We equip inspection rooms for makers of flat stamped, cut and printed parts, and fit each machine to one customer's site beside our own operator desk.
We need a floor-standing automatic video measuring machine that finds edges with a camera.

1. Volume: 60 machines a year.
2. Measuring range: 800 mm wide, 1000 mm deep, 200 mm above the table.
3. Parts up to 800 × 1400 mm and 50 kg, loaded at a height of 750 to 950 mm.
4. Outlines lit from below, surfaces lit from above.
5. Speed: 500 mm/s in plan, 200 mm/s vertically, with force in reserve for an optional 0.5 kg touch probe.
6. Length error within 5 + L/200 µm (L in mm), tested to ISO 10360-7 in a room at 20 ± 1 °C. Position reading of 1 µm or finer.
7. Site: at most 1800 mm wide, 2150 mm deep, 2100 mm high and 3000 kg. The floor may be 10 mm out of level.
8. Our software is set up for a C-mount camera and a 0.7 to 4.5× zoom lens, 34 mm in diameter and 175 mm long to the camera flange, with a working distance of 90 mm. The machine must set the zoom itself.
9. The desk holds PC, controller and drivers, runs on 220 V, 50 Hz, 2500 W at most, and connects through six keyed circular plugs for M25 panel sockets: three motor, two signal, one Ethernet.
10. The site gives dry compressed air at 0.6 MPa, up to 60 l/min of free air. If air or mains fails, the machine must come to rest without harm.
11. If the optics run into a part, neither lens nor part may be damaged.
12. Cost: 45,000 euros a machine, made and assembled.

# The design

The error allowance rules this machine. Over 800 mm it is 5 + 800/200 = 9 µm, while the loads are small: 500 N on the table and a camera head that I estimate at 31.5 kg.

**A ring around the glass**

A table that moves under a fixed camera is the simplest layout, but a 1400 mm part moving 1000 mm sweeps 2400 mm, and I have 2150. So the glass stands still and the camera moves. An arm from one side would load easily, but it bends 64 times as far as a beam clamped at both ends (FL³/3EI against FL³/192EI). My beam spans 1026 mm. Counting only its front wall, 12 × 244 mm, I = 14.5 × 10⁶ mm⁴, and the head's 309 N bends it 1.7 µm. The arm would bend 110 µm. I take a bridge.

The light from below has to follow the lens. A lit panel under the whole range throws rays at all angles and blurs the edges of thick parts. I use one LED behind a 25 mm condenser, so the bridge closes under the glass with a lower tie, and the lamp slides along that tie. This costs me any support in the middle of the glass. The glass spans 880 mm between its rests. A strip as wide as its span, 19 mm thick, has I = 503,000 mm⁴ and sags 500·880³/(48·70,000·503,000) = 0.20 mm with 50 kg in the middle, at 2 MPa. Its own weight adds 0.8 MPa, and float glass carries about 7 for years. At 12 mm it would sag 0.8 mm.

The base is lapped granite, 1590 × 1850 × 220 mm and 1972 kg. At 300 mm thick it would weigh 2690 kg and take the machine past 3000. Four M24 jacks level it.

**Guides and drives that don't fight**

Ball rails copy the ledge that they are bolted to and pulse as balls enter the load. Air is on site, so 28 porous carbon pads fly on 5 µm. Four 80 mm pads carry the bridge, which weighs about 158 kg with its head (an estimate), and four 50 mm pads press it down from under granite keeper rails. With the head at one end, the busiest pad takes a quarter of the bridge's own 1240 N and about half of the head's 309 N, some 465 N. A hold-down pad at its full 430 N brings that to 895 N. Braking, with 534 N some 450 mm above the screw, adds 534·450/(2·440) = 273 N. That makes 1168 N, against the 1350 N that an 80 mm pad carries. Four more 50 mm pads, in pairs 600 mm apart, steer the bridge on a central granite rail.

That rail takes the centre, so the Y screw sits 145 mm beside it. With the head at one end the lever grows to about 225 mm, and 678 N turns into 678·225/600 = 254 N at one pair. One pad could take it all, at 430 N, were it not preloaded: facing pads on 5 µm press with 430 N each, and half of the 254 N makes 557 N. The film left there must be worked out, and larger pads fitted if it's too thin.

A linear motor at each foot would avoid this, but ground ball screws with ordinary servos suit the cost aim better. Thrust is 2000π·0.9·torque/lead:

- Y: 2.4 N m on a 20 mm lead gives 678 N. Stopping 158 kg from 500 mm/s in 37 mm takes 534 N, and stopping the screw and rotor takes most of the rest.
- X: 1.27 N m gives 359 N, which I limit to 150 N. Stopping the head in 39 mm takes 101 N, and again screw and rotor take most of the rest.
- Z: 0.64 N m on a 5 mm lead gives 723 N, against about 83 N of ram. I limit it to 50 N downward. The motor has a spring brake, since nothing else holds the ram without power.

At 500 mm/s the Y screw turns at 1500 rpm. With about 22 mm at the thread root and 1196 mm of length, it whips at 15.1·10⁷·22/1196² = 2320 rpm. A 16 mm screw would whip near 1430.

A screw that runs out would push the pads about, so each nut hangs on four necked steel links, stiff along the screw and soft across it. On Y, 678 N over four 3 mm necks is 24 MPa, and the motor's torque bends them to about 180 MPa more. With half as much again for the fillets that makes 306 MPa, against some 500 that 42CrMo4 stands in reversed bending once quenched and tempered, which the parts list must still call for. Position comes from open scales of 0.5 µm on the guides, so screw errors stay out of the reading.

The lamp needs little. Following the head at 3.2 m/s² takes 1.3 N for its 0.4 kg, and its belt gives 13 N. The zoom stepper turns the lens ring through 4:1 gears, and a slotted disc on the ring itself reads the angle, so backlash doesn't count.

**What the lens may run into**

The ring light hangs 5 mm below the lens front on two shoulder screws and can slide 5 mm up. A switch trips after 1 mm, and I allow 3 mm more to stop. That works at 50 mm/s (1 mm to brake, 2 mm or 40 ms to react), the speed to which the slow-down switch holds Z on its way down once the focus is within 36 mm of the glass. From 200 mm/s the axis needs 16 mm, which is too much. Against a knock from the side nothing gives way.

**Making sixty a year**

A granite beam would grow less with heat, but solid at this section it weighs 61 kg against 27 kg. Sixty aluminium beams are some 62 m of one profile, enough for an extrusion die. So the cost aim settles the beam: extruded 6061 with its ways ground, hard-anodised and ground again. The ram is made the same way. The columns are A356 sand castings; milled from solid, each would start as a 58 kg plate. Feet, tie, saddle, yokes and carriage plate are milled 6061. The covers are laser-cut sheet, most of it bent, so they need no moulds. The leg shrouds are spun.

I buy the granite, pads, screws, servos, scales, bellows, lens and camera.

Cables and air enter at the rear rim, run along the granite into an energy chain, rise inside the right column and reach the head through a second chain behind the beam. A loop feeds the ram. The lamp's 1 × 2 mm lead has its own small chain. A temperature sensor sits on the beam's left end, in a 16 mm hole through column and shim, and its lead runs down behind the left column cover to the tie.

Assembly goes upward: legs, granite, Y screw, feet and tie, columns, beam. A shim ground to the measured gap at the left end keeps the screws from racking the bridge. Only when it is square and tight are the dowel holes reamed through column and beam together. The Z unit is built on the bench. For service the bellows peel off, and the right column cover slides away past its cables.

**Against the brief**

The model that follows doesn't yet have the guards and collision protection called for below; both hold up its release.

- Volume: the processes suit 60 a year.
- Range between limit switches: met, 802 × 1002 mm, and 201 mm above the glass.
- Parts: met, with 886 × 1606 mm free between the clips, 286 mm under the raised ring light and the glass at 860 mm. The 50 kg is carried, with the 0.2 mm sag as its price.
- Lighting: met, from both sides; the 25 mm condenser covers the lens's widest field, 6.9 × 5.1 mm.
- Speed: met in mid-travel, missed near the ends, where the last 44 mm before each limit switch run at 50 mm/s toward that end. Full speed over the whole range would take 44 mm more travel at each end: does the buyer need it? Z has ample force for the probe, 723 N against 88, and X and Y need under 2 N more; its mount isn't designed yet.
- Length error: to be tested. One degree grows 800 mm of aluminium about 9 µm more than a steel part, which is the whole allowance. This is the price of the aluminium beam. So the controller corrects for heat, from one sensor on the beam, at the end away from the X servo, one on the centre rail, and a loose one from the desk that the operator lays on the part and takes off before the run. Each is good to 0.1 °C. With beam and part both misread by that much, 800·0.1·(23 + 11.5)/1000 = 2.8 µm is left, and 6.2 µm for all else. The rail's sensor sits at its rear end, some 100 mm from the Y servo, and may read too warm. Whether it does, whether the beam's end speaks for its whole length, and what error is left after laser mapping, the test must show.
- Reading: met, 0.5 µm.
- Site: met without the guards, 1600 × 1927 × 1904 mm with the air receiver at the rear, and about 2560 kg by estimate. The jacks rise 15 mm with 24 mm of thread still engaged.
- Optics: met, with motor zoom, for a 34 × 175 mm lens 90 mm above its focus. I assumed a 36 mm zoom ring that turns 300°, which the buyer must confirm.
- Desk: six M25 sockets, met. The servos' 1350 W and a 120 W low-voltage supply leave about 1000 W for losses and the PC; the total is to be tested.
- Air: met, an estimated 45 l/min. If air fails, the 0.75 l receiver floats the pads for nearly 2 s and the axes stop in 0.2 s. If mains fails, only the shorted motor windings, the Z brake and the buffers stop them. Both are to be tested. Unbraked at full speed, the bridge would take at least 158·0.5²/(2·0.025) = 790 N on average to stop in its 25 mm buffer, and I count only 534 N on the pads. The speed that the windings leave must be worked out first, and longer buffers fitted if needed.
- Collision: met downward at up to 50 mm/s where the part meets the ring light; missed for a part narrow enough to enter the light's 35 mm opening, missed downward at full speed, and missed sideways. The ring light and ram sleeve must get protection that spares lens and part in all three cases, at full speed too, and it must be tested.
- Cost: not costed, so not shown; quotes for the parts list must settle it before release. Ball screws, the extruded beam, cast columns and bent covers serve it.

One weak spot lies outside the list. There is no guard, and at the ends of X the head comes within 12 mm of the column covers, less than a finger needs. I kept the columns close for a short beam and limit X to 150 N, but Y can still push with 678 N. The machine must get closed guards all round, within the site's 1800 × 2150 × 2100 mm and 3000 kg, and a loading door that stays locked until the axes stand still and keeps them still while open. Each site needs its own risk assessment.

design.py (build123d, millimetres) builds the pieces and their assembly, and ends with product, the parts list, where each made piece names the folder of its shop programs. Its other words: bodies: what moves as one, the first standing still; joins: how the copies of a body hold; joints: a tree, each at 0 in the pose drawn; holds_by: the pair that keeps a setting, or hand, or load; stops: copies that meet at the end of a range; couples: gears, screws, belts and cables; cables: drawn only; order: each copy with the way it comes from, and how far; show: about six seconds of the product at work; slings: cloth or cord fast to two bodies; carries: the load of its use; yearly: how many are made in a year; spec: the ratings, loads, sizes and flows of such a product; drives: what moves each axis; tools: tool points with their payload; unit: two parts of one bought reducer or screw; tolerances: datums, sizes and fits that matter, by piece. Part 1 of 5:

FILE: design.py
"""Automatic video measuring machine with a moving bridge on air bearings, 800 x 1000 x 200 mm."""
import math
from collections import defaultdict
from contextlib import contextmanager
from functools import cache
from types import SimpleNamespace as Sizes

from build123d import *


UP, DOWN, FRONT, REAR, LEFT, RIGHT = (0, 0, 1), (0, 0, -1), (0, -1, 0), (0, 1, 0), (-1, 0, 0), (1, 0, 0)
SIDES = (1, -1)
CUT = Mode.SUBTRACT

Y_RANGE, X_RANGE, Z_RANGE, ZOOM_RANGE = (-443, 563), (-247, 559), (-10, 203), (-150, 150)
# The limit switch trips OVERRUN before the buffer, the slow-down switch SLOW_ZONE before that; from full speed Y stops in 37 mm, X in 39, Z in 16.
OVERRUN, SLOW_ZONE, DOG_L = 2, 44, 60
BRIDGE_Y, HEAD_X = -32, -156

# Legs
LEG_X, LEG_Y, LEG_H = 645, 695, 430
SHROUD_D, SHROUD_TOP_D, SHROUD_WAIST, SHROUD_ARC, SHROUD_EDGE, SHROUD_GAP, SHROUD_T = 220, 128, 240, 240, 20, 3, 1.5
SOLE_D, SOLE_T, LEG_POST_D, LEG_POST_TOP = 200, 15, 70, 320
JACK_D, JACK_THREAD, JACK_COLLAR_D, JACK_COLLAR_H, JACK_SPIGOT_D, JACK_SPIGOT_H = 24, 95, 40, 24, 20, 12
JACK_HEAD_D, JACK_HEAD_H, JACK_MAT_T, JACK_TAP = 110, 24, 6, 60

# Granite; all heights from here on count from its lapped top
GRANITE_W, GRANITE_L, GRANITE_H = 1590, 1850, 220
LIFT_X, LIFT_D, LIFT_THREAD = 452, 34, 20
NAME_X, NAME_Z, NAME_W, NAME_H = 713, -39, 116, 56
RAIL_W, RAIL_H, RAIL_L, RAIL_PITCH = 60, 58, 1760, 400
KEEPER_LIP, KEEPER_IN, KEEPER_OUT, KEEPER_WAY, KEEPER_TOP, KEEPER_L, KEEPER_PITCH = 650, 725, 785, 96, 136, 1520, 330

# Rim, table and bellows
SHEET, BEND = 2, 2
EDGE_BREAK = 0.3  # on the cut edges that a hand meets, where a sheet is too large to tumble
RIM_PLAY, COVER_PLAY = 4, 0.8  # added to the screw holes of welded sheet
RIM_W, RIM_L, RIM_LOW, RIM_TOP, RIM_B, RIM_R, RIM_LIP = 1600, 1860, -2, 203, 86, 55, 178
RIM_SECTION = [(RIM_B, RIM_LIP), (RIM_B, RIM_TOP, BEND), (0, RIM_TOP, RIM_R - SHEET), (0, RIM_LOW)]
WELL_X, WELL_Y = RIM_W / 2 - RIM_B, RIM_L / 2 - RIM_B
BRACKET_X, BRACKET_W, BRACKET_T, RIM_WASHER_T = 300, 60, 3, 4
BRACKET_SECTION = [(SHEET, 70), (SHEET, 0, BRACKET_T), (130, 0)]
SOCKETS = [(x, z) for x in (505, 545, 585) for z in (30, 70)]
GROMMETS, EARTH_STUDS = [(x, 20) for x in (400, 425, 450)], [(450, 70), (640, 30), (640, 70), (450, 110)]
GLASS_W, GLASS_L, GLASS_T, GLASS_TOP = 900, 1620, 19, 210
BAR_W, BAR_H, BAR_X, BAR_Y, BAR_TOP = 60, 40, 454, 808, GLASS_TOP - GLASS_T - 6
POST_D, POST_YS, POST_H, POST_SINK = 50, (-790, -650, 650, 790), BAR_TOP - BAR_H, 23  # a pair beyond each end of the tie's path
BORDER_T, BORDER_X, BORDER_Y, BORDER_L = 1.5, 412, 760, 1682
BORDER_SECTION = [(0, 0), (56, 0, BORDER_T), (56, GLASS_T, BORDER_T), (83, GLASS_T)]
ADJUSTER_D, ADJUSTER_L, REST_IN, MID_REST_Y = 8, 50, 10, 460
REST_D, REST_T, REST_BORE, REST_SINK = 18, 3.5, 8.2, 1.5
CLIP_XS, CLIP_YS, CLIP_L, CLIP_B, CLIP_GAP, CLIP_LIP, CLIP_T = (-313, 0, 313), (-750, -175, 175, 750), 30, 12, 0.6, 7, 3
CLIP_PAD_L, CLIP_PAD_B, CLIP_PAD_T, CLIP_SQUEEZE = 24, 5, 2, 0.4  # each presses with about 130 N
CLIP_H = GLASS_TOP - BAR_TOP + CLIP_PAD_T - CLIP_SQUEEZE + CLIP_T
BELLOWS_X, BELLOWS_W, BELLOWS_H, BELLOWS_T, BELLOWS_FOLDS = 599, 226, 22, 0.6, 34
GUIDE_LEG, GUIDE_T, GUIDE_L = 25, 3, 1660  # the bellows lie on 23 and 16 mm of ledge, with 2 mm of side play

# Air bearings of porous carbon, which have no grooves or pockets to hammer and land without scoring their way.
# At 0.5 MPa and on this film they carry 1350, 430 and 150 N; all 28 take 45 litres of free air a minute.
# Diameter -> thickness, height of the feed hole
PADS = {80: (30, 5.5), 50: (16, 5.5), 30: (14, 5)}
FILM, BALL_R, CONE_DEPTH, PAD_BACK, PORT_SINK, TEE_OUT = 0.005, 4, 5, 5, 1, 5.5
RETAINER_D, RETAINER_SINK, BALL_NECK_D, BALL_NECK = 18, 1.5, 6.6, (0.8, 2.8)
COLLET_BORE, COLLET_LIP_D, COLLET_LIP_H, COLLET_T, COLLET_FINGERS = 8.6, 7.2, 0.8, 0.5, 6
BALL_RISE = BALL_R * math.sqrt(2) - CONE_DEPTH
STUD_D, STUD_L, PIN_D, PIN_L, WALL = 10, 32, 6, 10, 20
FINE_PITCH, STUD_KEY, SOCKET_WAY = 1, 4, 25
STAND_OFF = PADS[50][0] + PAD_BACK

# Bridge under the glass
FOOT_LOW, FOOT_TOP, FOOT_TAB, FOOT_IN, FOOT_OUT, FOOT_L = 35, 75, 430, 495, 715, 520
LIFT_PAD_X, LIFT_PAD_Y, HOLD_PAD_X, HOLD_PAD_Y, SIDE_PAD_Y, SIDE_PAD_Z = 625, 220, 682, 150, 300, 28
TIE_L, TIE_B, TIE_TOP = 1000, 160, 115
SADDLE_L, SADDLE_LOW, SADDLE_WEB = 2 * SIDE_PAD_Y + 60, 10, 10
READER_Y, SENSOR_POST_D, SENSOR_POST_H = 170, 16, RAIL_H + STAND_OFF + WALL - FOOT_TOP
SADDLE_IN = RAIL_W / 2 + STAND_OFF
DOWEL_D, DOWEL_L, DOWEL_IN, DOWEL_LEAD = 8, 24, 14, 0.7
FOOT_PINS = [((450, 0), (482, 0)), ((565, -70), (565, 70))]  # a round dowel and a diamond pin under the tie, and under the column
DIAMOND_D, DIAMOND_LAND, DIAMOND_ANGLE = 7.97, 1.8, 60  # takes up 0.06 either way in the holes' distance
DIAMOND_SHANK = DOWEL_D + 0.03  # s6, 0.008 to 0.032 tight in its H7 hole, so that it can't turn
Y_SCREW_X, Y_SCREW_Z = 145, 44

# Columns and their covers; at the X buffers the head cover is 12 mm from them, its screws 9.8
COVER_IN, COVER_W, COVER_LOW, COVER_TOP = 512, 196, 180, 906
COVER_TOE, COVER_FRONT, COVER_REAR, TOE_TOP = -235, -82, 170, 334
COVER_SECTION = [(COVER_REAR, COVER_LOW), (COVER_REAR, COVER_TOP, 16), (COVER_FRONT, COVER_TOP, 48), (COVER_FRONT, 530, 480),
                 (COVER_TOE, TOE_TOP, BEND), (COVER_TOE, COVER_LOW)]
COLUMN_X, COLUMN_REAR = COVER_IN + SHEET, COVER_REAR - SHEET
COLUMN_DEPTH, COLUMN_WEB, COLUMN_PAD, COLUMN_SEAT, COLUMN_TOP = 76, 14, 18, 36, 898
COLUMN_OUTLINE = [(-170, FOOT_TOP - 4), (COLUMN_REAR + 4, FOOT_TOP - 4), (COLUMN_REAR + 4, COLUMN_TOP, 24), (-62, COLUMN_TOP, 30), (-62, 540, 150), (-170, 310, 100)]
COLUMN_POCKETS = [[(-156, 100), (154, 100), (154, 290), (-156, 290)], [(-156, 302), (154, 302), (154, 440), (-92, 440)],
                  [(-86, 452), (154, 452), (154, 588), (-48, 588), (-48, 534)], [(-48, 600), (220, 600), (220, 950), (-48, 950)]]

# Beam and carriage, from the beam's upper front edge
BEAM_Y, BEAM_TOP, BEAM_H = 20, 902, 244
BEAM_B, BEAM_TIP, SLOPE = 135, 12, 30
SIN, COS = math.sin(math.radians(SLOPE)), math.cos(math.radians(SLOPE))
BEAM_SECTION = [(0, 0), (0, -BEAM_H), (BEAM_TIP, -BEAM_H), (BEAM_B, (BEAM_B - BEAM_TIP) * COS / SIN - BEAM_H), (BEAM_B, 0)]
BEAM_VOIDS = [[(48, -12), (12, -48), (12, -92), (30, -109), (76, -109), (114, -43), (96, -12)], [(30, -121), (12, -138), (12, -194), (27, -194), (69, -121)]]
BEAM_BOLTS, BEAM_DOWELS, SHIM_T = [(15, -17), (119, -18), (14, -115), (14, -214)], [(11, -34), (10, -231)], 2
HEAT_SPOT, HEAT_WAY = (50, -115), 16  # a temperature sensor on the web between the beam's voids, and the hole that leads to it
YOKE_X, YOKE_T, YOKE_REAR, YOKE_LOW, YOKE_LUG = 66, 30, 170, -276, 29
FRONT_PAD_ZS, TOP_PAD_Y, SLOPE_PAD, SLOPE_READER, SLOPE_BUFFER = (-35, -209), 55, 180, 132, 165
X_SCREW_Y, X_SCREW_Z = 113, -225

# Head cover, hood and sleeve
HEAD_W, HEAD_FACE, HEAD_FRONT, HEAD_BEVEL, HEAD_SEAM, HEAD_LOW, HEAD_TOP = 194, 160, -287, 22, -3, -348, 352
HEAD_SECTION = [(-HEAD_W / 2, HEAD_SEAM), (-HEAD_W / 2, HEAD_FRONT + HEAD_BEVEL, BEND), (-HEAD_FACE / 2, HEAD_FRONT, BEND),
                (HEAD_FACE / 2, HEAD_FRONT, BEND), (HEAD_W / 2, HEAD_FRONT + HEAD_BEVEL, BEND), (HEAD_W / 2, HEAD_SEAM)]
CROWN_SECTION = [(HEAD_SEAM, HEAD_TOP), (HEAD_FRONT + HEAD_BEVEL, HEAD_TOP, BEND), (HEAD_FRONT + 1.5, HEAD_TOP - HEAD_BEVEL + 1.5)]
HOOD_GAP, SEAM_SCREW_Z = 0.5, 305
HOOD_W = HEAD_W - 4 * SHEET - 2 * HOOD_GAP
HOOD_TONGUE = -119  # shuts the head's floor behind the ram
HOOD_SECTION = [(HOOD_TONGUE, -345), (50, -345, 40), (170, -300, 25), (186, 0, 60), (218, 78, 35), (30, 188, 50), (24, 349, BEND), (HEAD_SEAM, 349)]
SLEEVE_W, SLEEVE_FRONT, SLEEVE_REAR, SLEEVE_BEVEL, SLEEVE_LOW, SLEEVE_TOP = 130, -66, 70, 10, 66, 274
SLEEVE_SECTION = [(-SLEEVE_W / 2, SLEEVE_REAR), (-SLEEVE_W / 2, SLEEVE_FRONT + SLEEVE_BEVEL, BEND), (SLEEVE_BEVEL - SLEEVE_W / 2, SLEEVE_FRONT, BEND),
                  (SLEEVE_W / 2 - SLEEVE_BEVEL, SLEEVE_FRONT, BEND), (SLEEVE_W / 2, SLEEVE_FRONT + SLEEVE_BEVEL, BEND), (SLEEVE_W / 2, SLEEVE_REAR)]

# Z unit
PLATE_FRONT = -STAND_OFF - WALL
GUIDE_LOW, GUIDE_TOP, Z_PAD_ZS, BACK_PAD_X, Z_SCREW_Y, DECK_T, STRAP_T = -117, 123, (-97, 103), 44, -88, 12, 8
GUIDE_MID = (GUIDE_LOW + GUIDE_TOP) / 2
RAM_W, RAM_BACK, RAM_FRONT, RAM_BEVEL, RAM_LOW, RAM_TOP, RAM_LEAD = 120, -124, -158, 28, -532, 136, 1
RAM_HALF = [(RAM_W / 2 - RAM_BEVEL, RAM_FRONT), (RAM_W / 2, RAM_FRONT + RAM_BEVEL), (RAM_W / 2, RAM_BACK)]
SHELF_Y, LIP_Y = RAM_BACK + PADS[30][0] + PAD_BACK, RAM_FRONT - STAND_OFF - WALL + STRAP_T
LIP_IN, LIP_OUT = 26, 49
SHELF_FACE = 33  # from the ram to the seat of the back studs' nuts
HOUSING_HALF = [(70, -55, 4), (70, RAM_BACK + SHELF_FACE, 4), (31, RAM_BACK + SHELF_FACE, 2), (31, SHELF_Y, 2), (70, SHELF_Y, 3),
                (70, LIP_Y + 70 - LIP_IN, 4), (LIP_IN, LIP_Y, 1), (LIP_OUT, LIP_Y, 2), (84, LIP_Y + 84 - LIP_OUT, 6), (84, PLATE_FRONT, 2)]

# Optics, from the front of the lens
WORKING_DISTANCE, OPTIC_Y = 90, -192
RING_D, RING_LOW, RING_TOP, NECK_D = 92, -5, 31, 50
# The ring light hangs by its weight and slides up the lens when it meets anything. After 1 mm a switch stops Z, which takes 3 mm more.
NECK_TOP, NECK_BORE, RING_GIVE, HANGER_L, HANGER_CIRCLE = 74, 34.1, 5, 10, 44
GUARD_GAP, GUARD_SLOT = 1, 2  # with the ring light lifted 1 mm, the switch is slid toward its neck until it trips, and locked
RING_BOARD_D, RING_SEAT, RING_PLUG_Y, RING_SECTORS, BOARD_T = 84, 12, 34, 8, 1.6
LENS_D, LENS_L, ZOOM_D, ZOOM_CORE, ZOOM_LOW, ZOOM_TOP, C_MOUNT = 34, 175, 36, 30, 98, 128, 25.4  # C-mount 1"-32
CLAMP_ZS, CLAMP_T, CLAMP_REAR = (NECK_TOP + RING_GIVE, 132), 10, RAM_FRONT - OPTIC_Y
MODULE, GEAR_TEETH, PINION_TEETH, BACKLASH, GEAR_LOW, GEAR_B, GEAR_HUB = 0.8, 72, 18, 0.06, 119, 6, 107
PINION_BORE, ZOOM_MOTOR_X = 5, MODULE * (GEAR_TEETH + PINION_TEETH) / 2
DISC_D, DISC_T, HOME_TRACK_D, HOME_ARC = 64, 0.2, 54, 170

# Contour lamp on the tie
LAMP_Y, LAMP_Z, LAMP_RAIL_L, LAMP_BLOCK_H, SHELF_T = BEAM_Y + OPTIC_Y - BRIDGE_Y, 96, 880, 28, 10
LAMP_BLOCK_L, LAMP_STOP_D, LAMP_STOP_BORE = 61.4, 9, 4.2
HOLDER_Y = -TIE_B / 2 - LAMP_BLOCK_H - LAMP_Y
BARREL_D, BARREL_H, CONDENSER_D, LAMP_BOARD_D = 30, 54, 25, 22
BELT_Y, BELT_Z, BELT_W, BELT_IN, BELT_OUT, PULLEY_X, IDLER_X, BELT_PLATE_T = -103, 124.5, 6, 6.1, 6.75, -468, 452, 4
GRIP_Y = BELT_Y - BELT_OUT - LAMP_Y
GRIP_TEETH, TOOTH_D, BELT_T = range(-14, 15, 2), 1.5, 1.4  # GT2 belt
GRIP_T, GRIP_TOP, GRIP_ARM_R = 5, BELT_Z - LAMP_Z + 11, 6
LAMP_CHAIN_W, LAMP_CHAIN_H, LAMP_CHAIN_T, LAMP_CHAIN_END, LAMP_CHAIN_Y, LAMP_CLIP_X = 10, 8, 1, 14, -72, -15
LAMP_LEAD_T, LAMP_LEAD_W, LAMP_LEAD_Z = 1, 2, 4.5  # a high-flex flat twin of 2 x 0.08 mm2; it passes over the chain's screws
NEMA_11 = Sizes(side=28, length=32, pitch=23, screw=2.5, deep=3.5, pilot=22)
NEMA_17 = Sizes(side=42.3, length=34, pitch=31, screw=3, deep=4.5, pilot=22)

# Cable ways, boards and air
Y_CHAIN_W, X_CHAIN_W, CHAIN_H, CHAIN_T, CHAIN_LINK, CHAIN_X, CHAIN_Y, RISER_Y, RISER_REACH = 70, 60, 20, 1.5, 24, 535, 225, -243, 40
# Lines in the chains and clamps: name -> lane, diameter
Y_LINES = {"X servo": (28, 8), "Z servo": (18, 8), "head trunk": (8, 8), "camera": (-1, 6), "head air": (-8.5, 6), "earth": (-14.5, 3),
           "bridge trunk": (-21, 7), "bridge air": (-29, 6)}
X_LINES = {name: (Y_LINES[name][0] - 3, Y_LINES[name][1]) for name in ("Z servo", "head trunk", "camera", "head air", "earth")}
Z_LINES = {"camera": (-10, 6), "fork": (-4, 3), "light": (1, 4), "zoom": (6, 3), "guard": (10.5, 3)}
Y_CLAMP, X_CLAMP, Z_CLAMP, PILLAR_H = 40, 25, 19, 40  # from the middle of each cable clamp to its screws
TRAY_Z, ARM_Z, TRAY_L, TRIM_T, TRIM_B = -180, -60, 1320, 1.5, 4
TRAY_SECTION = [(COVER_REAR - BEAM_Y, TRAY_Z + 62), (COVER_REAR - BEAM_Y, TRAY_Z - BRACKET_T, BRACKET_T), (266, TRAY_Z - BRACKET_T, BRACKET_T), (266, TRAY_Z + 30)]
ARM_SECTION = [(YOKE_REAR, 20), (YOKE_REAR, ARM_Z - BRACKET_T, BRACKET_T), (258, ARM_Z - BRACKET_T)]
JUNCTION_L, JUNCTION_B, STANDOFF_H, PORT_PITCH, MANIFOLD_B = 130, 64, 15, 13, 20
JUNCTION_HOLE_D, JUNCTION_HOLES = 3.2, [(x, y, 0) for x in (-60, 60) for y in (-27, 27)]
SWITCH_PLUGS, SCALE_PLUGS, TRUNK_PLUG = [(12 * k - 47, -23) for k in range(7)], [(-38, 23), (-8, 23)], (-12, 5)
LIGHT_PLUG, STEPPER_PLUG, FORK_PLUG = (30, 23), (46, 5), (40, -23)

# Ball screw drives: z runs along the screw from its shoulder at the fixed bearings
CAP_T, CAP_GAP, END_WALL, SHAFT_GAP = 8, 0.5, 4, 2
Y_HEEL = 20  # more foot behind the Y end block's screws, so that the buffer can't tip it off the granite
LINK_L, LINK_HEAD, LINK_COLLAR, LINK_NECK_L, LINK_FILLET, LINK_STUD, LINK_RELIEF = 70, 16, 6, 8, 1, 10, 2
BOOT_D, BOOT_CUFF, BOOT_FOLDS, X_SOLE_T = 50, 6, 40, 10
SERVO_60 = dict(flange=60, pilot=50, bolt_circle=70, bolt=5, shaft=14, shaft_l=30, coupling=34, width=86, height=62, cap=56)
SERVO_80 = dict(flange=80, pilot=70, bolt_circle=90, bolt=6, shaft=19, shaft_l=35, coupling=44, width=112, height=88, cap=68)
Y = Sizes(name="Y", d=25, lead=20, nut=47, nut_l=57, rim=74, rim_t=12, flats=56, pcd=60, angle=30, nut_bolt=6, end=17, end_l=25, fixed=(7204, 20, 47, 14),
          floating=(6004, 20, 42, 12), groove=(19, 1.2), buffer=(44, 25), link=(10, 3), bracket_l=45, range=Y_RANGE, watts=750, torque=2.4, motor_l=100, **SERVO_80)
X = Sizes(name="X", d=20, lead=20, nut=39, nut_l=47, rim=62, rim_t=10, flats=46, pcd=50, angle=30, nut_bolt=5, end=12, end_l=18, fixed=(7202, 15, 35, 11),
          floating=(6002, 15, 32, 9), groove=(14.3, 1), buffer=(25, 30), link=(8, 2.5), bracket_l=20, range=X_RANGE, watts=400, torque=1.27, motor_l=86, **SERVO_60)
Z = Sizes(name="Z", d=16, lead=5, nut=28, nut_l=50, rim=48, rim_t=10, flats=40, pcd=38, angle=45, nut_bolt=5, end=10, end_l=18, fixed=(7201, 12, 32, 10),
          floating=(6000, 10, 26, 8), groove=(9.6, 1), buffer=(28, 15), link=(8, 2.5), bracket_l=40, range=Z_RANGE, watts=200, torque=0.64, motor_l=110, **SERVO_60)

# Metric screws: d -> pitch, clearance hole, head of ISO 4762, key, counterbore
METRIC = {2.5: (0.45, 2.9, 4.5, 2, 5), 3: (0.5, 3.4, 5.5, 2.5, 6.5), 4: (0.7, 4.5, 7, 3, 7.5), 5: (0.8, 5.5, 8.5, 4, 9.5),
          6: (1, 6.6, 10, 5, 11), 8: (1.25, 9, 13, 6, 14.5), 10: (1.5, 11, 16, 8, 17.5), 24: (3, 26, 36, 19, 40)}
DRILL_POINT, CLINCH_HOLE = 140, 5.4


# ---------------------------------------------------------------- Datums

def frame(origin, z=UP, x=None):
    return Plane(origin, x_dir=x, z_dir=z).location


def point(at, *xyz):
    return (at * Pos(*xyz)).position


def way(at, xyz):
    return point(at, *xyz) - at.position


def grid(xs, ys, zs):
    return [(x, y, z) for x in xs for y in ys for z in zs]


def pair(half, middle=0):
    return (middle - half, middle + half)


def ring_of(d, angles, z):
    return [(d / 2 * math.cos(math.radians(a)), d / 2 * math.sin(math.radians(a)), z) for a in angles]


def whole(half):
    return [*half, *[(-p[0], *p[1:]) for p in reversed(half)]]


TURNS = (Rot(0, 0, 0), Rot(0, 0, 180))
CORNERS = (45, 135, 225, 315)
LEGS = [Pos(*p) for p in grid(pair(LEG_X), pair(LEG_Y), [0])]
TABLE = Pos(0, 0, LEG_H + GRANITE_H)
BRIDGE = TABLE * Pos(0, BRIDGE_Y, 0)
FEET = [BRIDGE * turn for turn in TURNS]
COLUMNS = [TABLE * Pos(s * COLUMN_X, 0, 0) for s in SIDES]
BEAM = TABLE * Pos(0, BEAM_Y, BEAM_TOP)
HEAD = BEAM * Pos(HEAD_X, 0, 0)
YOKES = [HEAD * Pos(s * YOKE_X, 0, 0) for s in SIDES]
SLOPE_WAY = HEAD * frame((0, BEAM_TIP, -BEAM_H), (0, COS, -SIN), LEFT)
OPTIC = TABLE * Pos(HEAD_X, BEAM_Y + OPTIC_Y, GLASS_TOP + WORKING_DISTANCE)
LAMP = BRIDGE * Pos(HEAD_X, LAMP_Y, LAMP_Z)
LAMP_SEAT = LAMP * Pos(0, 0, SHELF_T / 2)
LAMP_RAIL = BRIDGE * frame((0, -TIE_B / 2, LAMP_Z), FRONT, RIGHT)
LAMP_MOTOR, IDLER = (BRIDGE * Pos(x, BELT_Y, TIE_TOP) for x in (PULLEY_X, IDLER_X))
ZOOM_MOTOR = OPTIC * frame((ZOOM_MOTOR_X, 0, CLAMP_ZS[1] + CLAMP_T), DOWN, RIGHT)
PINION = OPTIC * Pos(ZOOM_MOTOR_X, 0, GEAR_LOW) * Rot(0, 0, 180 / PINION_TEETH)
LAMP_CHAIN, GRIP_ARM = BRIDGE * Pos(0, LAMP_CHAIN_Y, TIE_TOP), LAMP * Pos(0, LAMP_CHAIN_Y - LAMP_Y, GRIP_TOP)
CABLE_CLIPS = {"bridge": LAMP_CHAIN * Pos(LAMP_CLIP_X, 0, 0), "lamp": LAMP * Pos(LAMP_CLIP_X, HOLDER_Y - 5, GRIP_TOP) * Rot(0, 0, 90)}
BUSH_D = 7
CABLE_BUSHES = {"ram": OPTIC * Pos(-42, 22, CLAMP_ZS[1] + CLAMP_T), "lamp": LAMP_SEAT * frame((-BARREL_D / 2, 0, 10), LEFT)}
RING_BOARD = OPTIC * frame((0, 0, RING_SEAT), DOWN, RIGHT)
RIM_ENDS = [TABLE * turn * Pos(0, -RIM_L / 2, 0) for turn in TURNS]
RIM_SIDES = [TABLE * turn * Rot(0, 0, 90) * Pos(0, -RIM_W / 2, 0) for turn in TURNS]
RIM_EARTHS = [TABLE * frame((x, RIM_L / 2 - SHEET, z), FRONT, RIGHT if x < SOCKETS[0][0] else LEFT) for x, z in EARTH_STUDS]
COLUMN_EARTHS = [COLUMNS[0] * frame((COLUMN_WEB, y, z), RIGHT, tail) for y, z, tail in ((-50, 335, FRONT), (-25, 380, REAR))]
HEAD_EARTH = HEAD * frame((20, -STAND_OFF - WALL / 2, GUIDE_TOP), UP, REAR)
RISER = BRIDGE * Pos(CHAIN_X, RISER_Y, FOOT_TOP)
Y_CHAIN = TABLE * frame((CHAIN_X, -215, 0), UP, FRONT)
X_CHAIN = BEAM * frame((0, CHAIN_Y, TRAY_Z), UP, LEFT)
AIR_UNIT, AIR_RECEIVER = (TABLE * Pos(x, GRANITE_L / 2, -80) for x in (330, 620))
X_BUFFERS = [Pos(-HEAD_X, 0, 0) * SLOPE_WAY * frame((-s * COLUMN_X, SLOPE_BUFFER, STAND_OFF + 12), (s, 0, 0)) for s in SIDES]
BEAM_PINS = [BEAM * frame((s * COLUMN_X, y, z), (s, 0, 0)) for s in SIDES for y, z in BEAM_DOWELS]
BEAM_SENSOR = BEAM * frame((SHIM_T - COLUMN_X, *HEAT_SPOT), LEFT, REAR)  # on the left, away from the X servo's heat
RAIL_SENSOR = TABLE * frame((0, RAIL_L / 2, RAIL_H / 2), REAR, RIGHT)
GUARD_SWITCH = OPTIC * Rot(0, 0, 32) * frame((NECK_D / 2 + GUARD_GAP + 21, 0, CLAMP_ZS[0]), DOWN, FRONT)
JUNCTIONS = [BRIDGE * Pos(-170, 5, TIE_TOP), HEAD * frame((0, LIP_Y - STRAP_T, GUIDE_MID), FRONT, DOWN)]
MANIFOLDS = {6: BRIDGE * frame((300, 0, TIE_TOP + MANIFOLD_B / 2), REAR, RIGHT), 8: HEAD * frame((0, MANIFOLD_B / 2 - STAND_OFF, 100), REAR, RIGHT)}
CLIPS = [TABLE * turn * at for turn in TURNS for at in [*(frame((GLASS_W / 2, y, BAR_TOP), UP, RIGHT) for y in CLIP_YS), *(frame((x, GLASS_L / 2, BAR_TOP), UP, REAR) for x in CLIP_XS)]]
RESTS = [clip * Pos(-REST_IN, 0, 0) for clip in CLIPS] + [TABLE * Pos(*p) for p in grid(pair(GLASS_W / 2 - REST_IN), pair(MID_REST_Y), [BAR_TOP])]

# Cable clamps: x runs along the lines, y across their lanes
BASE_CLAMPS = [Y_CHAIN * Pos(-40 - 305 * k, 0, 0) for k in range(4)]
RISER_CLAMP = RISER * frame((0, -15, TIE_TOP - FOOT_TOP), UP, FRONT)
COLUMN_CLAMPS = [COLUMNS[0] * frame((COLUMN_DEPTH, 10, z), RIGHT, UP) for z in (446, 594)]
LEFT_CLAMPS = [COLUMNS[1] * frame((-COLUMN_DEPTH, 10, z), LEFT, UP) for z in (446, 594)]  # for the beam sensor's lead
TRAY_CLAMPS = [X_CHAIN * Pos(x, 0, 0) for x in (-480, -40)]
ARM_CLAMP = YOKES[1] * frame((25, CHAIN_Y, ARM_Z), UP, LEFT)
STRAP_ANCHOR, RAM_ANCHOR = HEAD * frame((49, LIP_Y - STRAP_T, -72), FRONT, UP), HEAD * frame((0, RAM_FRONT, -305), FRONT, DOWN)
STRAP_CLAMP, RAM_CLAMP = STRAP_ANCHOR * Pos(0, 0, PILLAR_H), RAM_ANCHOR * Pos(0, 0, 2 * PILLAR_H)

# Read heads: x is the way that each moves over its scale when the axis counts up
Y.reader = BRIDGE * frame((-8, READER_Y, RAIL_H), UP, REAR)
X.reader = SLOPE_WAY * frame((0, SLOPE_READER, 0), UP, LEFT)  # its scale faces down, out of the dust
Z.reader = HEAD * frame((0, RAM_FRONT, GUIDE_MID), FRONT, DOWN)

# Air pads: z leaves the way, x points to the tee
LIFT_PADS = [foot * Pos(LIFT_PAD_X, y, 0) for foot in FEET for y in pair(LIFT_PAD_Y)]
HOLD_PADS = [foot * frame((HOLD_PAD_X, y, KEEPER_WAY), DOWN, LEFT) for foot in FEET for y in pair(HOLD_PAD_Y)]
SIDE_PADS = [foot * frame((RAIL_W / 2, y, SIDE_PAD_Z), RIGHT, UP) for foot in FEET for y in pair(SIDE_PAD_Y)]
FRONT_PADS = [yoke * frame((0, 0, z), FRONT, UP) for z in FRONT_PAD_ZS for yoke in YOKES]
TOP_PADS = [yoke * frame((0, TOP_PAD_Y, 0), UP, FRONT) for yoke in YOKES]
SLOPE_PADS = [SLOPE_WAY * frame((-s * YOKE_X, SLOPE_PAD, 0), UP, REAR) for s in SIDES]
BACK_PADS = [HEAD * frame((s * BACK_PAD_X, RAM_BACK, z), REAR, (s, 0, 0)) for s in SIDES for z in Z_PAD_ZS]
BEVEL_PADS = [HEAD * frame((s * (RAM_W - RAM_BEVEL) / 2, RAM_FRONT + RAM_BEVEL / 2, z), (s, -1, 0), (-s, -1, 0)) for s in SIDES for z in Z_PAD_ZS]
# One tube feeds two pads in a row: the first through a tee, the second through an elbow
AIR_RUNS = [sorted(pads, key=lambda at: at.position.dot(Vector(flow))) for pads, flow in (
    *((pads[k:k + 2], FRONT) for pads in (LIFT_PADS, HOLD_PADS, SIDE_PADS) for k in (0, 2)),
    *((pads[k:k + 2], DOWN) for pads in (BACK_PADS, BEVEL_PADS) for k in (0, 2)),
    (FRONT_PADS[:2], RIGHT), (FRONT_PADS[2:], LEFT), (TOP_PADS, RIGHT), (SLOPE_PADS, LEFT))]
LIP_FACE = (LIP_OUT - LIP_Y - RAM_HALF[0][0] + RAM_FRONT) / math.sqrt(2)


# ---------------------------------------------------------------- Screw patterns, shared by the pieces that they join

def screws(d, length, grip, at, points, out, sink=0, head="Cap"):
    """Screws whose tapped holes open at the points. Their heads lie a grip further out, in counterbores of depth sink."""
    mouths = [a * frame(p, out) for a in (at if isinstance(at, list) else [at]) for p in points]
    return Sizes(d=d, length=length, grip=grip, sink=sink, head=head, mouths=mouths, depth=math.ceil(length - grip + 2 * METRIC[d][0]))


def both_sides(d, length, grip, at, points, out, **more):
    right, left = (screws(d, length, grip, at, [(s * x, y, z) for x, y, z in points], (s * out[0], *out[1:]), **more) for s in SIDES)
    right.mouths += left.mouths
    return right


def clamp_screws(at, half, length=25):
    return screws(4, length, CHAIN_H - 5, at, grid([0], pair(half), [0]), UP, 5)


PAD_X = COLUMN_X + COLUMN_PAD
Y.at = BRIDGE * frame((Y_SCREW_X, TIE_B / 2 + Y.rim_t + Y_RANGE[1] + Y.buffer[1] + CAP_T, Y_SCREW_Z), FRONT, RIGHT)
X.at = BEAM * frame((PAD_X, X_SCREW_Y, X_SCREW_Z), LEFT, DOWN)
Z.at = HEAD * frame((0, Z_SCREW_Y, GUIDE_TOP + DECK_T), DOWN, LEFT)
for axis, roll in ((Y, 0), (X, SLOPE), (Z, 0)):
    axis.journal = 2 * axis.fixed[3] + 14
    axis.housing_l = axis.journal + axis.end_l + SHAFT_GAP + axis.shaft_l
    axis.reach = axis.rim_t + LINK_L + axis.bracket_l
    swept = CAP_T + axis.range[1] - axis.range[0] + axis.reach
    axis.gap = PAD_X - swept / 2 if axis is X else axis.buffer[1]  # left at each end, for the closed boot or the buffer
    axis.end_z = swept + 2 * axis.gap
    axis.thread_l = axis.end_z + END_WALL + 1
    axis.end_t = END_WALL + axis.floating[3] + 4 + (Y_HEEL if axis is Y else 0)
    axis.nut_at = axis.at * Pos(0, 0, CAP_T + axis.gap + axis.range[1] + axis.rim_t) * Rot(0, 0, roll)
    axis.end_at, axis.motor_at = axis.at * Pos(0, 0, axis.end_z), axis.at * Pos(0, 0, -axis.housing_l)
    axis.cap_screws = screws(4, 12, 3.5, axis.at, ring_of(axis.cap - 11, CORNERS, 0), UP, 4.5)
    axis.motor_screws = screws(axis.bolt, 16, 6, axis.motor_at, ring_of(axis.bolt_circle, CORNERS, 0), DOWN)
    axis.coupling_at = axis.motor_at * Pos(0, 0, axis.shaft_l + SHAFT_GAP / 2)
    axis.coupling_screws = screws(axis.bolt - 1, 12, 5, axis.coupling_at, grid([axis.coupling / 3], [-0.5], pair(axis.end_l - 6)), REAR, axis.coupling / 2 - 3)
    axis.nut_holes = ring_of(axis.pcd, (*pair(axis.angle), *pair(axis.angle, 180)), 0)
    axis.nut_screws = screws(axis.nut_bolt, 16 if axis.rim_t == 10 else 20, axis.rim_t, axis.nut_at, axis.nut_holes, DOWN)
    axis.link_studs = screws(axis.nut_bolt, LINK_STUD, 0, axis.nut_at * Pos(0, 0, LINK_L), axis.nut_holes, DOWN)
X_NUT_H = (X_SCREW_Y - BEAM_TIP) * COS - (X_SCREW_Z + BEAM_H) * SIN - STAND_OFF - WALL
Y.bracket, X.bracket, Z.bracket = (48, -32, FOOT_TOP - Y_SCREW_Z), (39, -25, X_NUT_H), (26, RAM_BACK - Z_SCREW_Y, 20)  # half width, y from, y to
Y.end_block, X.end_block, Z.end_block = (44, -Y_SCREW_Z, 28), (43, -31, 31), (30, -20, PLATE_FRONT - Z_SCREW_Y)
Y.housing_screws = screws(8, 90, 70, Y.at, grid(pair(46), [-Y_SCREW_Z], (-16, -84)), REAR, 18)
X.housing_screws = screws(5, 60, 50, X.at, grid(pair(36), pair(20), [0]), DOWN, X.housing_l - 50)
Z.housing_screws = screws(5, 60, 50, Z.at, grid(pair(36), pair(20), [0]), DOWN, Z.housing_l - 50)
Y.end_screws = screws(8, 80, 60, Y.end_at, grid(pair(33), [-Y_SCREW_Z], [(Y.end_t - Y_HEEL) / 2]), REAR, 12)
X.end_screws = screws(5, 20, 10, X.end_at, grid(pair(36), pair(20), [0]), UP, 7)
Z.end_screws = screws(5, 60, 50, Z.end_at, grid(pair(22), [Z.end_block[2]], [Z.end_t / 2]), FRONT, 17)
Y.bracket_screws = screws(8, 45, 30, Y.nut_at, grid(pair(38), [Y.bracket[2]], (LINK_L + 12, LINK_L + 34)), REAR, 10)
X.bracket_screws = screws(6, 20, X_SOLE_T, SLOPE_WAY, grid(pair(YOKE_X), pair(31, (X_SCREW_Y - BEAM_TIP) * SIN + (X_SCREW_Z + BEAM_H) * COS), [STAND_OFF + WALL]), UP)
Z.bracket_screws = screws(6, 35, 25, Z.nut_at, grid([0], [Z.bracket[1]], (LINK_L + 10, LINK_L + 30)), FRONT, 9)

RAIL_SCREWS = screws(10, 70, RAIL_H - 12, TABLE, grid([0], [k * RAIL_PITCH for k in range(-2, 3)], [0]), UP, 12)
KEEPER_SCREWS = screws(10, 150, KEEPER_TOP - 12, TABLE, grid(pair((KEEPER_IN + KEEPER_OUT) / 2), [k * KEEPER_PITCH for k in range(-2, 3)], [0]), UP, 12)
POST_STUDS = screws(10, 40, 20, TABLE, grid(pair(BAR_X), POST_YS, [0]), UP, head="Set")
POST_SCREWS = screws(10, 60, BAR_H - 0.3, POST_STUDS.mouths, [(0, 0, POST_H)], UP, head="Countersunk")
RIM_SCREWS = screws(8, 20, BRACKET_T + RIM_WASHER_T, RIM_ENDS, grid(pair(BRACKET_X), [112], [0]), UP)
CLIP_SCREWS = screws(4, 30, CLIP_H - 6, CLIPS, [(CLIP_B / 2, 0, 0)], UP, 6)
AIR_SCREWS = screws(5, 16, 3, AIR_UNIT, grid(pair(34), [0], [24]), REAR)
RECEIVER_SCREWS = screws(5, 16, 3, AIR_RECEIVER, grid(pair(50), [0], [46]), REAR)
TIE_SCREWS = screws(10, 50, 28, FEET, grid((450, 482), pair(40), [FOOT_TOP]), UP, 12)
SADDLE_SCREWS = screws(8, 45, 30, BRIDGE, grid(pair(SADDLE_IN + WALL / 2), pair(45), [FOOT_TOP]), UP, 10)
COLUMN_SCREWS = screws(10, 40, 22, FEET, grid([565], (*pair(35), *pair(102)), [FOOT_TOP]), UP)
BEAM_SCREWS = both_sides(10, 40, COLUMN_PAD, BEAM, [(COLUMN_X, y, z) for y, z in BEAM_BOLTS], RIGHT)
CHEEK_SCREWS = both_sides(4, 10, SHEET, TABLE, grid([COLUMN_X], (-20, 125), (225, 520)), LEFT, head="Button")
COVER_SCREWS = both_sides(4, 10, SHEET, TABLE, [*grid([COLUMN_X + 56], [COLUMN_REAR], (296, 446, 592)), (COLUMN_X + 9, COLUMN_REAR, 860)], REAR, head="Button")
TRAY_SCREWS = both_sides(5, 16, SHEET + BRACKET_T, TABLE, grid([COLUMN_X + 9], [COLUMN_REAR], pair(11, BEAM_TOP + TRAY_Z + 42)), REAR)
BUFFER_STUDS = screws(6, 12, 0, X_BUFFERS, [(0, 0, 0)], UP)
YOKE_SCREWS = screws(6, 35, WALL, YOKES, grid(pair(7.5), [-STAND_OFF], (STAND_OFF + WALL + 19, YOKE_LOW - 19)), REAR)
GUIDE_SCREWS = screws(6, 25, 12, HEAD, grid(pair(76), [PLATE_FRONT], pair(100, GUIDE_MID) + (GUIDE_MID + 15,)), REAR, 8)
DECK_SCREWS = screws(6, 25, DECK_T, HEAD, grid(pair(22), [-48], [GUIDE_TOP]) + grid(pair(56), [-98], [GUIDE_TOP]), UP)
STRAP_SCREWS = screws(4, 16, STRAP_T, HEAD, grid(pair(43), [LIP_Y], pair(75, GUIDE_MID) + (GUIDE_MID,)), FRONT)
HEAD_SCREWS = both_sides(4, 12, 2 * SHEET + HOOD_GAP, HEAD, grid([HOOD_W / 2], [-31], (-280, 30, 110)), RIGHT, head="Button")
SEAM_SCREWS = both_sides(4, 10, HEAD_SCREWS.grip, HEAD, [(HOOD_W / 2, -31, SEAM_SCREW_Z)], RIGHT, head="Button")
ARM_SCREWS = screws(5, 16, BRACKET_T, YOKES[1], grid([0], [YOKE_REAR], (-25, 8)), REAR)
RISER_SCREWS = screws(6, 35, 25, RISER, grid(pair(20), [0], [0]), UP, 15)
Y_FIXED_SCREWS, X_FIXED_SCREWS = (screws(4, length, CHAIN_T, at, grid([0], pair(8), [0]), UP, head="Button") for at, length in ((Y_CHAIN, 10), (X_CHAIN, 12)))
Y_MOVING_SCREWS = screws(4, 10, CHAIN_T, RISER, grid(pair(8), [-RISER_REACH], [TIE_TOP - FOOT_TOP]), UP, head="Button")
X_MOVING_SCREWS = screws(4, 12, CHAIN_T, YOKES[1], grid([0], pair(8, CHAIN_Y), [ARM_Z]), UP, head="Button")
BASE_CLAMP_SCREWS, RISER_CLAMP_SCREWS, COLUMN_CLAMP_SCREWS = (clamp_screws(at, Y_CLAMP) for at in (BASE_CLAMPS, RISER_CLAMP, COLUMN_CLAMPS))
TRAY_CLAMP_SCREWS, ARM_CLAMP_SCREWS = (clamp_screws(at, X_CLAMP) for at in (TRAY_CLAMPS, ARM_CLAMP))
STRAP_PILLARS, RAM_PILLARS = (screws(4, 8, 0, at, grid([0], pair(Z_CLAMP), [0]), UP) for at in (STRAP_ANCHOR, RAM_ANCHOR))
COLUMN_EARTH_SCREWS, HEAD_EARTH_SCREWS = (screws(5, 12, 1.4, at, [(0, 0, 0)], UP) for at in (COLUMN_EARTHS, HEAD_EARTH))
MANIFOLD_SCREWS = {6: screws(4, 30, MANIFOLD_B, MANIFOLDS[6], grid(pair(26), [MANIFOLD_B / 2], [-9]), FRONT),
                   8: screws(4, 30, MANIFOLD_B, MANIFOLDS[8], grid(pair(26), [9], [-MANIFOLD_B / 2]), UP)}
STANDOFFS = screws(3, 6, 0, JUNCTIONS, JUNCTION_HOLES, UP)
for axis in (Y, X, Z):
    axis.reader_screws = screws(3, 16, 10, axis.reader, grid(pair(11), [5], [11]), FRONT)
    axis.switch_screws = screws(3, 16, 8, axis.reader, grid((-SLOW_ZONE, 0, SLOW_ZONE), [-5], [24]), FRONT)
Y.mount_screws = screws(4, 40, SENSOR_POST_H + 6, Y.reader, grid(pair(YOKE_X), [0], [FOOT_TOP - RAIL_H]), UP)
X.mount_screws, Z.mount_screws = (screws(4, 12, 6, a.reader, grid(pair(YOKE_X), [0], [STAND_OFF + WALL]), UP) for a in (X, Z))
CLAMP_SCREWS = screws(5, 35, 25, OPTIC, grid(pair(24), [CLAMP_REAR], [z + CLAMP_T / 2 for z in CLAMP_ZS]), REAR, 9)
PINCH_SCREWS = screws(4, 20, 11, OPTIC, grid([-1], [-29], [z + CLAMP_T / 2 for z in CLAMP_ZS]), RIGHT)
SLEEVE_SCREWS = both_sides(4, 10, SHEET, OPTIC, grid([SLEEVE_W / 2 - SHEET], [26], [z + CLAMP_T / 2 for z in CLAMP_ZS]), RIGHT, head="Button")
ZOOM_MOTOR_SCREWS = screws(2.5, 10, 7, ZOOM_MOTOR, grid(pair(NEMA_11.pitch / 2), pair(NEMA_11.pitch / 2), [0]), UP, 3)
FORK_SCREWS = screws(3, 16, CLAMP_T, OPTIC, [(-38, 0, CLAMP_ZS[1])], UP)
RING_BOARD_SCREWS = screws(2.5, 6, BOARD_T, OPTIC, ring_of(72, [a + 22.5 for a in CORNERS], RING_SEAT), DOWN)
HANGERS = screws(3, 7, 0, OPTIC, ring_of(HANGER_CIRCLE, (145, 325), NECK_TOP), UP)  # steel, so they stand away from the guard switch
GUARD_SCREWS = screws(3, 25, 8, GUARD_SWITCH, [(0, 0, 0)], UP, head="Button")
GEAR_GRUBS = [OPTIC * Rot(0, 0, a) * frame((ZOOM_D / 2, 0, GEAR_HUB + 5), RIGHT) for a in (225, 315)]
PINION_GRUB = OPTIC * frame((ZOOM_MOTOR_X, -2, GEAR_LOW + GEAR_B + 3), FRONT)
LAMP_RAIL_SCREWS = screws(4, 20, 9.7, LAMP_RAIL, [(60 * k, 0, 0) for k in range(-7, 8)], UP, 5.3)
LAMP_STOP_SCREWS = screws(4, 20, 12, BRIDGE, grid(pair(HEAD_X + X_RANGE[1] + (LAMP_BLOCK_L + LAMP_STOP_D) / 2), [-TIE_B / 2], [LAMP_Z - 13.5]), FRONT)
HOLDER_SCREWS = screws(4, 12, 8, LAMP, grid(pair(13), [HOLDER_Y], pair(13)), FRONT)
GRIP_SCREWS = screws(3, 10, GRIP_Y - HOLDER_Y + 8, LAMP, grid(pair(19), [GRIP_Y], [BELT_Z - LAMP_Z + 7]), FRONT)
BARREL_SCREWS = screws(3, 10, 4, LAMP_SEAT, ring_of(36.5, (45, 225), 0), UP)
LAMP_BOARD_SCREWS = screws(2.5, 6, BOARD_T, LAMP_SEAT, grid(pair(7), [0], [0]), UP)
LAMP_MOTOR_SCREWS = screws(3, 8, BELT_PLATE_T, LAMP_MOTOR, grid(pair(NEMA_17.pitch / 2), pair(NEMA_17.pitch / 2), [0]), UP)
BELT_PLATE_SCREWS = screws(4, 12, BELT_PLATE_T, [LAMP_MOTOR, IDLER], grid(pair(12), [38], [0]), UP)
LAMP_SWITCH_SCREWS = screws(3, 16, 8, BRIDGE, [(-390, -72, TIE_TOP)], UP)
LAMP_FIXED_SCREWS, LAMP_MOVING_SCREWS = (screws(2.5, 6, LAMP_CHAIN_T, at, grid(pair(3), [0], [0]), UP) for at in (LAMP_CHAIN, GRIP_ARM))
GRANITE_SCREWS = (RAIL_SCREWS, KEEPER_SCREWS, POST_STUDS, RIM_SCREWS, AIR_SCREWS, RECEIVER_SCREWS, Y.housing_screws, Y.end_screws, Y_FIXED_SCREWS, BASE_CLAMP_SCREWS)
LIFT_EYES = [turn * frame((x, -GRANITE_L / 2, -GRANITE_H / 2), FRONT) for turn in TURNS for x in pair(LIFT_X)]


# ---------------------------------------------------------------- Features

def block(xs, ys, zs, mode=Mode.ADD):
    with Locations((sum(xs) / 2, sum(ys) / 2, sum(zs) / 2)):
        Box(*(abs(b - a) for a, b in (xs, ys, zs)), mode=mode)


def rod(d, z0, z1, places=(Location(),), mode=Mode.ADD):
    with Locations(*[at * Pos(0, 0, (z0 + z1) / 2) for at in places]):
        Cylinder(d / 2, abs(z1 - z0), mode=mode)


def hexagon(flats, z0, z1, mode=Mode.ADD):
    with BuildSketch(Plane.XY.offset(z0)) as sketch:
        RegularPolygon(flats / 2, 6, major_radius=False)
    extrude(sketch.sketch, z1 - z0, mode=mode)


def outline(plane, corners):
    """A closed sketch through corners (u, v) or (u, v, radius)."""
    area = sum(a[0] * b[1] - a[1] * b[0] for a, b in zip(corners, [*corners[1:], corners[0]]))
    with BuildSketch(plane) as sketch:
        Polygon(*[c[:2] for c in corners[::1 if area > 0 else -1]], align=None)
        for u, v, *radius in corners:
            if radius:
                fillet(sketch.vertices().sort_by_distance((u, v, 0))[0], radius[0])
    return sketch.sketch


def window(plane, us, vs, radius):
    return outline(plane, [(us[0], vs[0], radius), (us[1], vs[0], radius), (us[1], vs[1], radius), (us[0], vs[1], radius)])


def turned(profile, mode=Mode.ADD):
    """Revolves corners (diameter, z) or (diameter, z, radius) about Z."""
    revolve(outline(Plane.XZ, [(c[0] / 2, *c[1:]) for c in profile]), Axis.Z, mode=mode)


def skins(section, t):
    """Both surfaces of a bent sheet. It lies left of the section, whose corners carry the inner bend radii."""
    runs = [(Vector(*b[:2]) - Vector(*a[:2])).normalized() for a, b in zip(section, section[1:])]
    near, far = [], []
    for (u, v, *r), a, b in zip(section, [runs[0], *runs], [*runs, runs[-1]]):
        shift, outer = Vector(-a.Y - b.Y, a.X + b.X) * (t / (1 + a.dot(b))), a.cross(b).Z > 0
        near.append((u, v, *[q + t * outer for q in r]))
        far.append((u + shift.X, v + shift.Y, *[q + t * (not outer) for q in r]))
    return near, far


def bent(plane, section, t):
    near, far = skins(section, t)
    return outline(plane, near + far[::-1])


def break_edges(sheet, t, size, where=lambda edge: True):
    """Chamfers both rims of a sheet's cut outline; its round holes lie under screws and nuts. Size 0 leaves it as it is cut."""
    normals = defaultdict(list)
    for face in sheet.faces():
        for edge in face.edges():
            normals[edge].append(face.normal_at(edge @ 0.5))
    square = [edge for edge, sides in normals.items() if sides[0].dot(sides[-1]) < 0.9]
    if size:
        add(sheet.chamfer(size, None, [e for e in square if where(e) and not e.is_closed and abs(e.length - t) > 0.01]), mode=Mode.REPLACE)


def local(at, places):
    return [at.inverse() * p for p in places]


def drilled(d, depth, mouths):
    rod(d, -depth, 0, mouths, CUT)
    with Locations(*[m * Pos(0, 0, -depth) * Rot(180, 0, 0) for m in mouths]):
        Cone(d / 2, 0, d / 2 / math.tan(math.radians(DRILL_POINT / 2)), align=(Align.CENTER, Align.CENTER, Align.MIN), mode=CUT)


def seat(d, depth, mouth=Location()):
    """A bore with its lead-in."""
    rod(d, -depth, 0, [mouth], CUT)
    with Locations(mouth * Pos(0, 0, -0.25)):
        Cone(d / 2, d / 2 + 0.5, 0.5, mode=CUT)


def tap_blind(at, *patterns):
    for p in patterns:
        pitch = METRIC[p.d][0]
        drilled(p.d - pitch, p.depth + math.ceil(2.5 * pitch), local(at, p.mouths))
        rod(p.d, -p.depth, 0, local(at, p.mouths), CUT)


def tap_through(at, wall, *patterns):
    for p in patterns:
        rod(p.d, -wall, 0, local(at, p.mouths), CUT)


def clear(at, *patterns, play=0):
    for p in patterns:
        rod(METRIC[p.d][1] + play, 0, p.grip, local(at, p.mouths), CUT)
        if p.sink:
            rod(METRIC[p.d][4], p.grip, p.grip + p.sink, local(at, p.mouths), CUT)


def gear_outline(plane, teeth):
    """Involute teeth of 20 degrees, one of them on +X."""
    pitch = MODULE * teeth / 2
    base, root, tip = pitch * math.cos(math.radians(20)), pitch - 1.25 * MODULE, pitch + MODULE
    start = max(base, root)

    def unrolled(r):
        angle = math.acos(min(base / r, 1))
        return math.tan(angle) - angle

    def flank(k, side, r):
        angle = 2 * math.pi * k / teeth + side * ((math.pi * MODULE / 2 - BACKLASH) / (2 * pitch) + unrolled(pitch) - unrolled(r))
        return r * math.cos(angle), r * math.sin(angle)

    with BuildSketch(plane) as sketch:
        with BuildLine():
            for k in range(teeth):
                for side in SIDES:
                    ThreePointArc(*[flank(k, side, r) for r in (start, pitch, tip)])
                    if start > root:
                        Line(flank(k, side, root), flank(k, side, start))
                Line(flank(k, -1, tip), flank(k, 1, tip))
                Line(flank(k, 1, root), flank(k + 1, -1, root))
        make_face()
    return sketch.sketch


# ---------------------------------------------------------------- Legs

def make_leg_sole():
    with BuildPart() as sole:
        rod(SOLE_D, 0, SOLE_T)
        Hole(20.2)
    return sole.part


def make_leg_post():
    height = LEG_POST_TOP - SOLE_T
    with BuildPart() as post:
        turned([(0, -10), (38, -10), (40, -9), (40, 0), (LEG_POST_D, 0), (LEG_POST_D, height - 1), (LEG_POST_D - 2, height), (0, height)])
        drilled(JACK_D - METRIC[JACK_D][0], JACK_TAP + 10, [Pos(0, 0, height)])
        rod(JACK_D, height - JACK_TAP, height, mode=CUT)
    return post.part


def shroud_section():
    top = LEG_POST_TOP + SHROUD_T
    return [(SHROUD_D / 2, SHROUD_GAP), (SHROUD_D / 2, SHROUD_WAIST, SHROUD_ARC), (SHROUD_TOP_D / 2, top, SHROUD_EDGE), (JACK_D / 2 + 0.5, top)]


def make_leg_shroud():
    with BuildPart() as shroud:
        revolve(bent(Plane.XZ, shroud_section(), SHROUD_T), Axis.Z)
    return shroud.part

def make_jack_screw():
    low, spigot = -JACK_COLLAR_H - JACK_THREAD, JACK_SPIGOT_D - 0.1
    with BuildPart() as screw:
        turned([(0, low), (JACK_D - 4, low), (JACK_D, low + 2), (JACK_D, -JACK_COLLAR_H), (JACK_COLLAR_D, -JACK_COLLAR_H), (JACK_COLLAR_D, 0),
                (spigot, 0), (spigot, JACK_SPIGOT_H - 1), (spigot - 2, JACK_SPIGOT_H), (0, JACK_SPIGOT_H)])
        rod(12, *pair(JACK_COLLAR_D), [frame((0, 0, -JACK_COLLAR_H / 2), RIGHT)], CUT)  # for a tommy bar
    return screw.part


def make_jack_head():
    with BuildPart() as head:
        turned([(JACK_SPIGOT_D + 2, 0), (60, 0), (JACK_HEAD_D, JACK_HEAD_H / 2), (JACK_HEAD_D, JACK_HEAD_H), (JACK_SPIGOT_D, JACK_HEAD_H), (JACK_SPIGOT_D, 1)])
    return head.part


def make_jack_mat():
    with BuildPart() as mat:
        rod(JACK_HEAD_D, 0, JACK_MAT_T)
    return mat.part


# ---------------------------------------------------------------- Granite, lapped and drilled by the stone works

def inserts(mode):
    for p in GRANITE_SCREWS:
        rod(p.d + 6, -p.depth - 6, 0, local(TABLE, p.mouths), mode)
    rod(LIFT_D, -60, 0, LIFT_EYES, mode)


def make_granite_base():
    with BuildPart() as base:
        block(pair(GRANITE_W / 2), pair(GRANITE_L / 2), (-GRANITE_H, 0))
        chamfer(base.edges(), 2)
        inserts(CUT)
    return base.part


def make_granite_inserts():
    with BuildPart() as bushes:
        inserts(Mode.ADD)
        for p in GRANITE_SCREWS:
            tap_through(TABLE, p.depth, p)
        rod(LIFT_THREAD, -45, 0, LIFT_EYES, CUT)
    return bushes.part


def make_centre_rail():
    with BuildPart() as rail:
        block(pair(RAIL_W / 2), pair(RAIL_L / 2), (0, RAIL_H))
        chamfer(rail.edges().group_by(Axis.Z)[-1], 1.5)
        clear(TABLE, RAIL_SCREWS)
    return rail.part


def make_keeper_rail():
    out, lip = KEEPER_OUT - KEEPER_IN, KEEPER_LIP - KEEPER_IN
    with BuildPart() as rail:
        extrude(outline(Plane.XZ, [(0, 0), (out, 0), (out, KEEPER_TOP), (lip, KEEPER_TOP), (lip, KEEPER_WAY), (0, KEEPER_WAY, 4)]), KEEPER_L / 2, both=True)
        chamfer(rail.edges().group_by(Axis.Z)[-1], 1.5)
        clear(TABLE * Pos(KEEPER_IN, 0, 0), KEEPER_SCREWS)
    return rail.part


def make_name_plate():
    with BuildPart() as plate:
        extrude(window(Plane.XY, pair(NAME_W / 2), pair(NAME_H / 2), 2), 1)
    return plate.part


# ---------------------------------------------------------------- Rim

def rim_panel(length, edge_break):
    """Mitred on its inner skin, so that the corner opens into a groove for the weld."""
    half, radius = length / 2, RIM_R - SHEET
    with BuildPart() as blank:
        extrude(bent(Plane.YZ, RIM_SECTION, SHEET), half, both=True)
        extrude(outline(Plane.XY.offset(RIM_LOW), whole([(half, 0), (half - 2 * RIM_B, 2 * RIM_B)])), RIM_TOP - RIM_LOW, mode=Mode.INTERSECT)
    with BuildPart() as panel:
        thicken(min(blank.faces().filter_by(GeomType.CYLINDER), key=lambda f: abs(f.radius - radius)), -SHEET)
        block(pair(half - SHEET), (0, SHEET), (RIM_LOW, RIM_TOP - RIM_R))
        flat = RIM_B - 2 * SHEET - 1
        extrude(outline(Plane.XY.offset(RIM_TOP), whole([(half - RIM_R, RIM_R), (half - flat, flat)])), -SHEET)
        extrude(bent(Plane.YZ, [*RIM_SECTION[:2], (flat, RIM_TOP)], SHEET), half - RIM_B, both=True)
        break_edges(panel.part, SHEET, edge_break, lambda edge: edge.length > half)
    return panel.part


def make_rim_front(edge_break=EDGE_BREAK):
    return rim_panel(RIM_W, edge_break)


def make_rim_side(edge_break=EDGE_BREAK):
    return rim_panel(RIM_L, edge_break)


def panel_holes(spots):
    return [TABLE * frame((x, RIM_L / 2, z), REAR) for x, z in spots]


def make_rim_rear(edge_break=EDGE_BREAK):
    with BuildPart() as panel:
        add(rim_panel(RIM_W, edge_break))
        rod(25.2, -SHEET, 0, local(RIM_ENDS[1], panel_holes(SOCKETS)), CUT)
        rod(11, -SHEET, 0, local(RIM_ENDS[1], panel_holes(GROMMETS)), CUT)
        rod(METRIC[5][1], -SHEET, 0, local(RIM_ENDS[1], panel_holes(EARTH_STUDS)), CUT)
    return panel.part


def make_rim_bracket():
    with BuildPart() as bracket:
        extrude(bent(Plane.YZ, BRACKET_SECTION, BRACKET_T), BRACKET_W / 2, both=True)
        clear(RIM_ENDS[0] * Pos(BRACKET_X, 0, 0), RIM_SCREWS, play=RIM_PLAY)
    return bracket.part


def make_bellows_guide():
    with BuildPart() as angle:
        block((0, GUIDE_LEG), (0, GUIDE_T), pair(GUIDE_L / 2))
        block((0, GUIDE_T), (0, GUIDE_LEG), pair(GUIDE_L / 2))
    return angle.part


def bellows(length):
    step = (length - 4) / (2 * BELLOWS_FOLDS)
    crest = [(2 + k * step, BELLOWS_H if k % 2 == 0 else 2) for k in range(2 * BELLOWS_FOLDS + 1)]
    with BuildPart() as folds:
        extrude(outline(Plane.YZ, crest + [(y, z - 2 * BELLOWS_T) for y, z in reversed(crest)]), BELLOWS_W / 2, both=True)
        for y in (0, length - 2):
            block(pair(BELLOWS_W / 2), (y, y + 2), (0.5, BELLOWS_H))
    return folds.part


def make_front_bellows():
    return bellows(WELL_Y + COVER_TOE)


def make_rear_bellows():
    return bellows(WELL_Y - COVER_REAR)


# ---------------------------------------------------------------- Glass table

def table_bar(at, length, width):
    with BuildPart() as bar:
        block(pair(length / 2), pair(width / 2), (-BAR_H, 0))
        with Locations(*[m * Pos(0, 0, BAR_H) for m in local(at, POST_SCREWS.mouths)]):
            CounterSinkHole(METRIC[POST_SCREWS.d][1] / 2, POST_SINK / 2, BAR_H, 90)
        rod(ADJUSTER_D, -BAR_H, -BAR_H / 2, local(at, RESTS), CUT)
        drilled(METRIC[ADJUSTER_D][1], BAR_H / 2, local(at, RESTS))
        tap_blind(at, CLIP_SCREWS)
    return bar.part
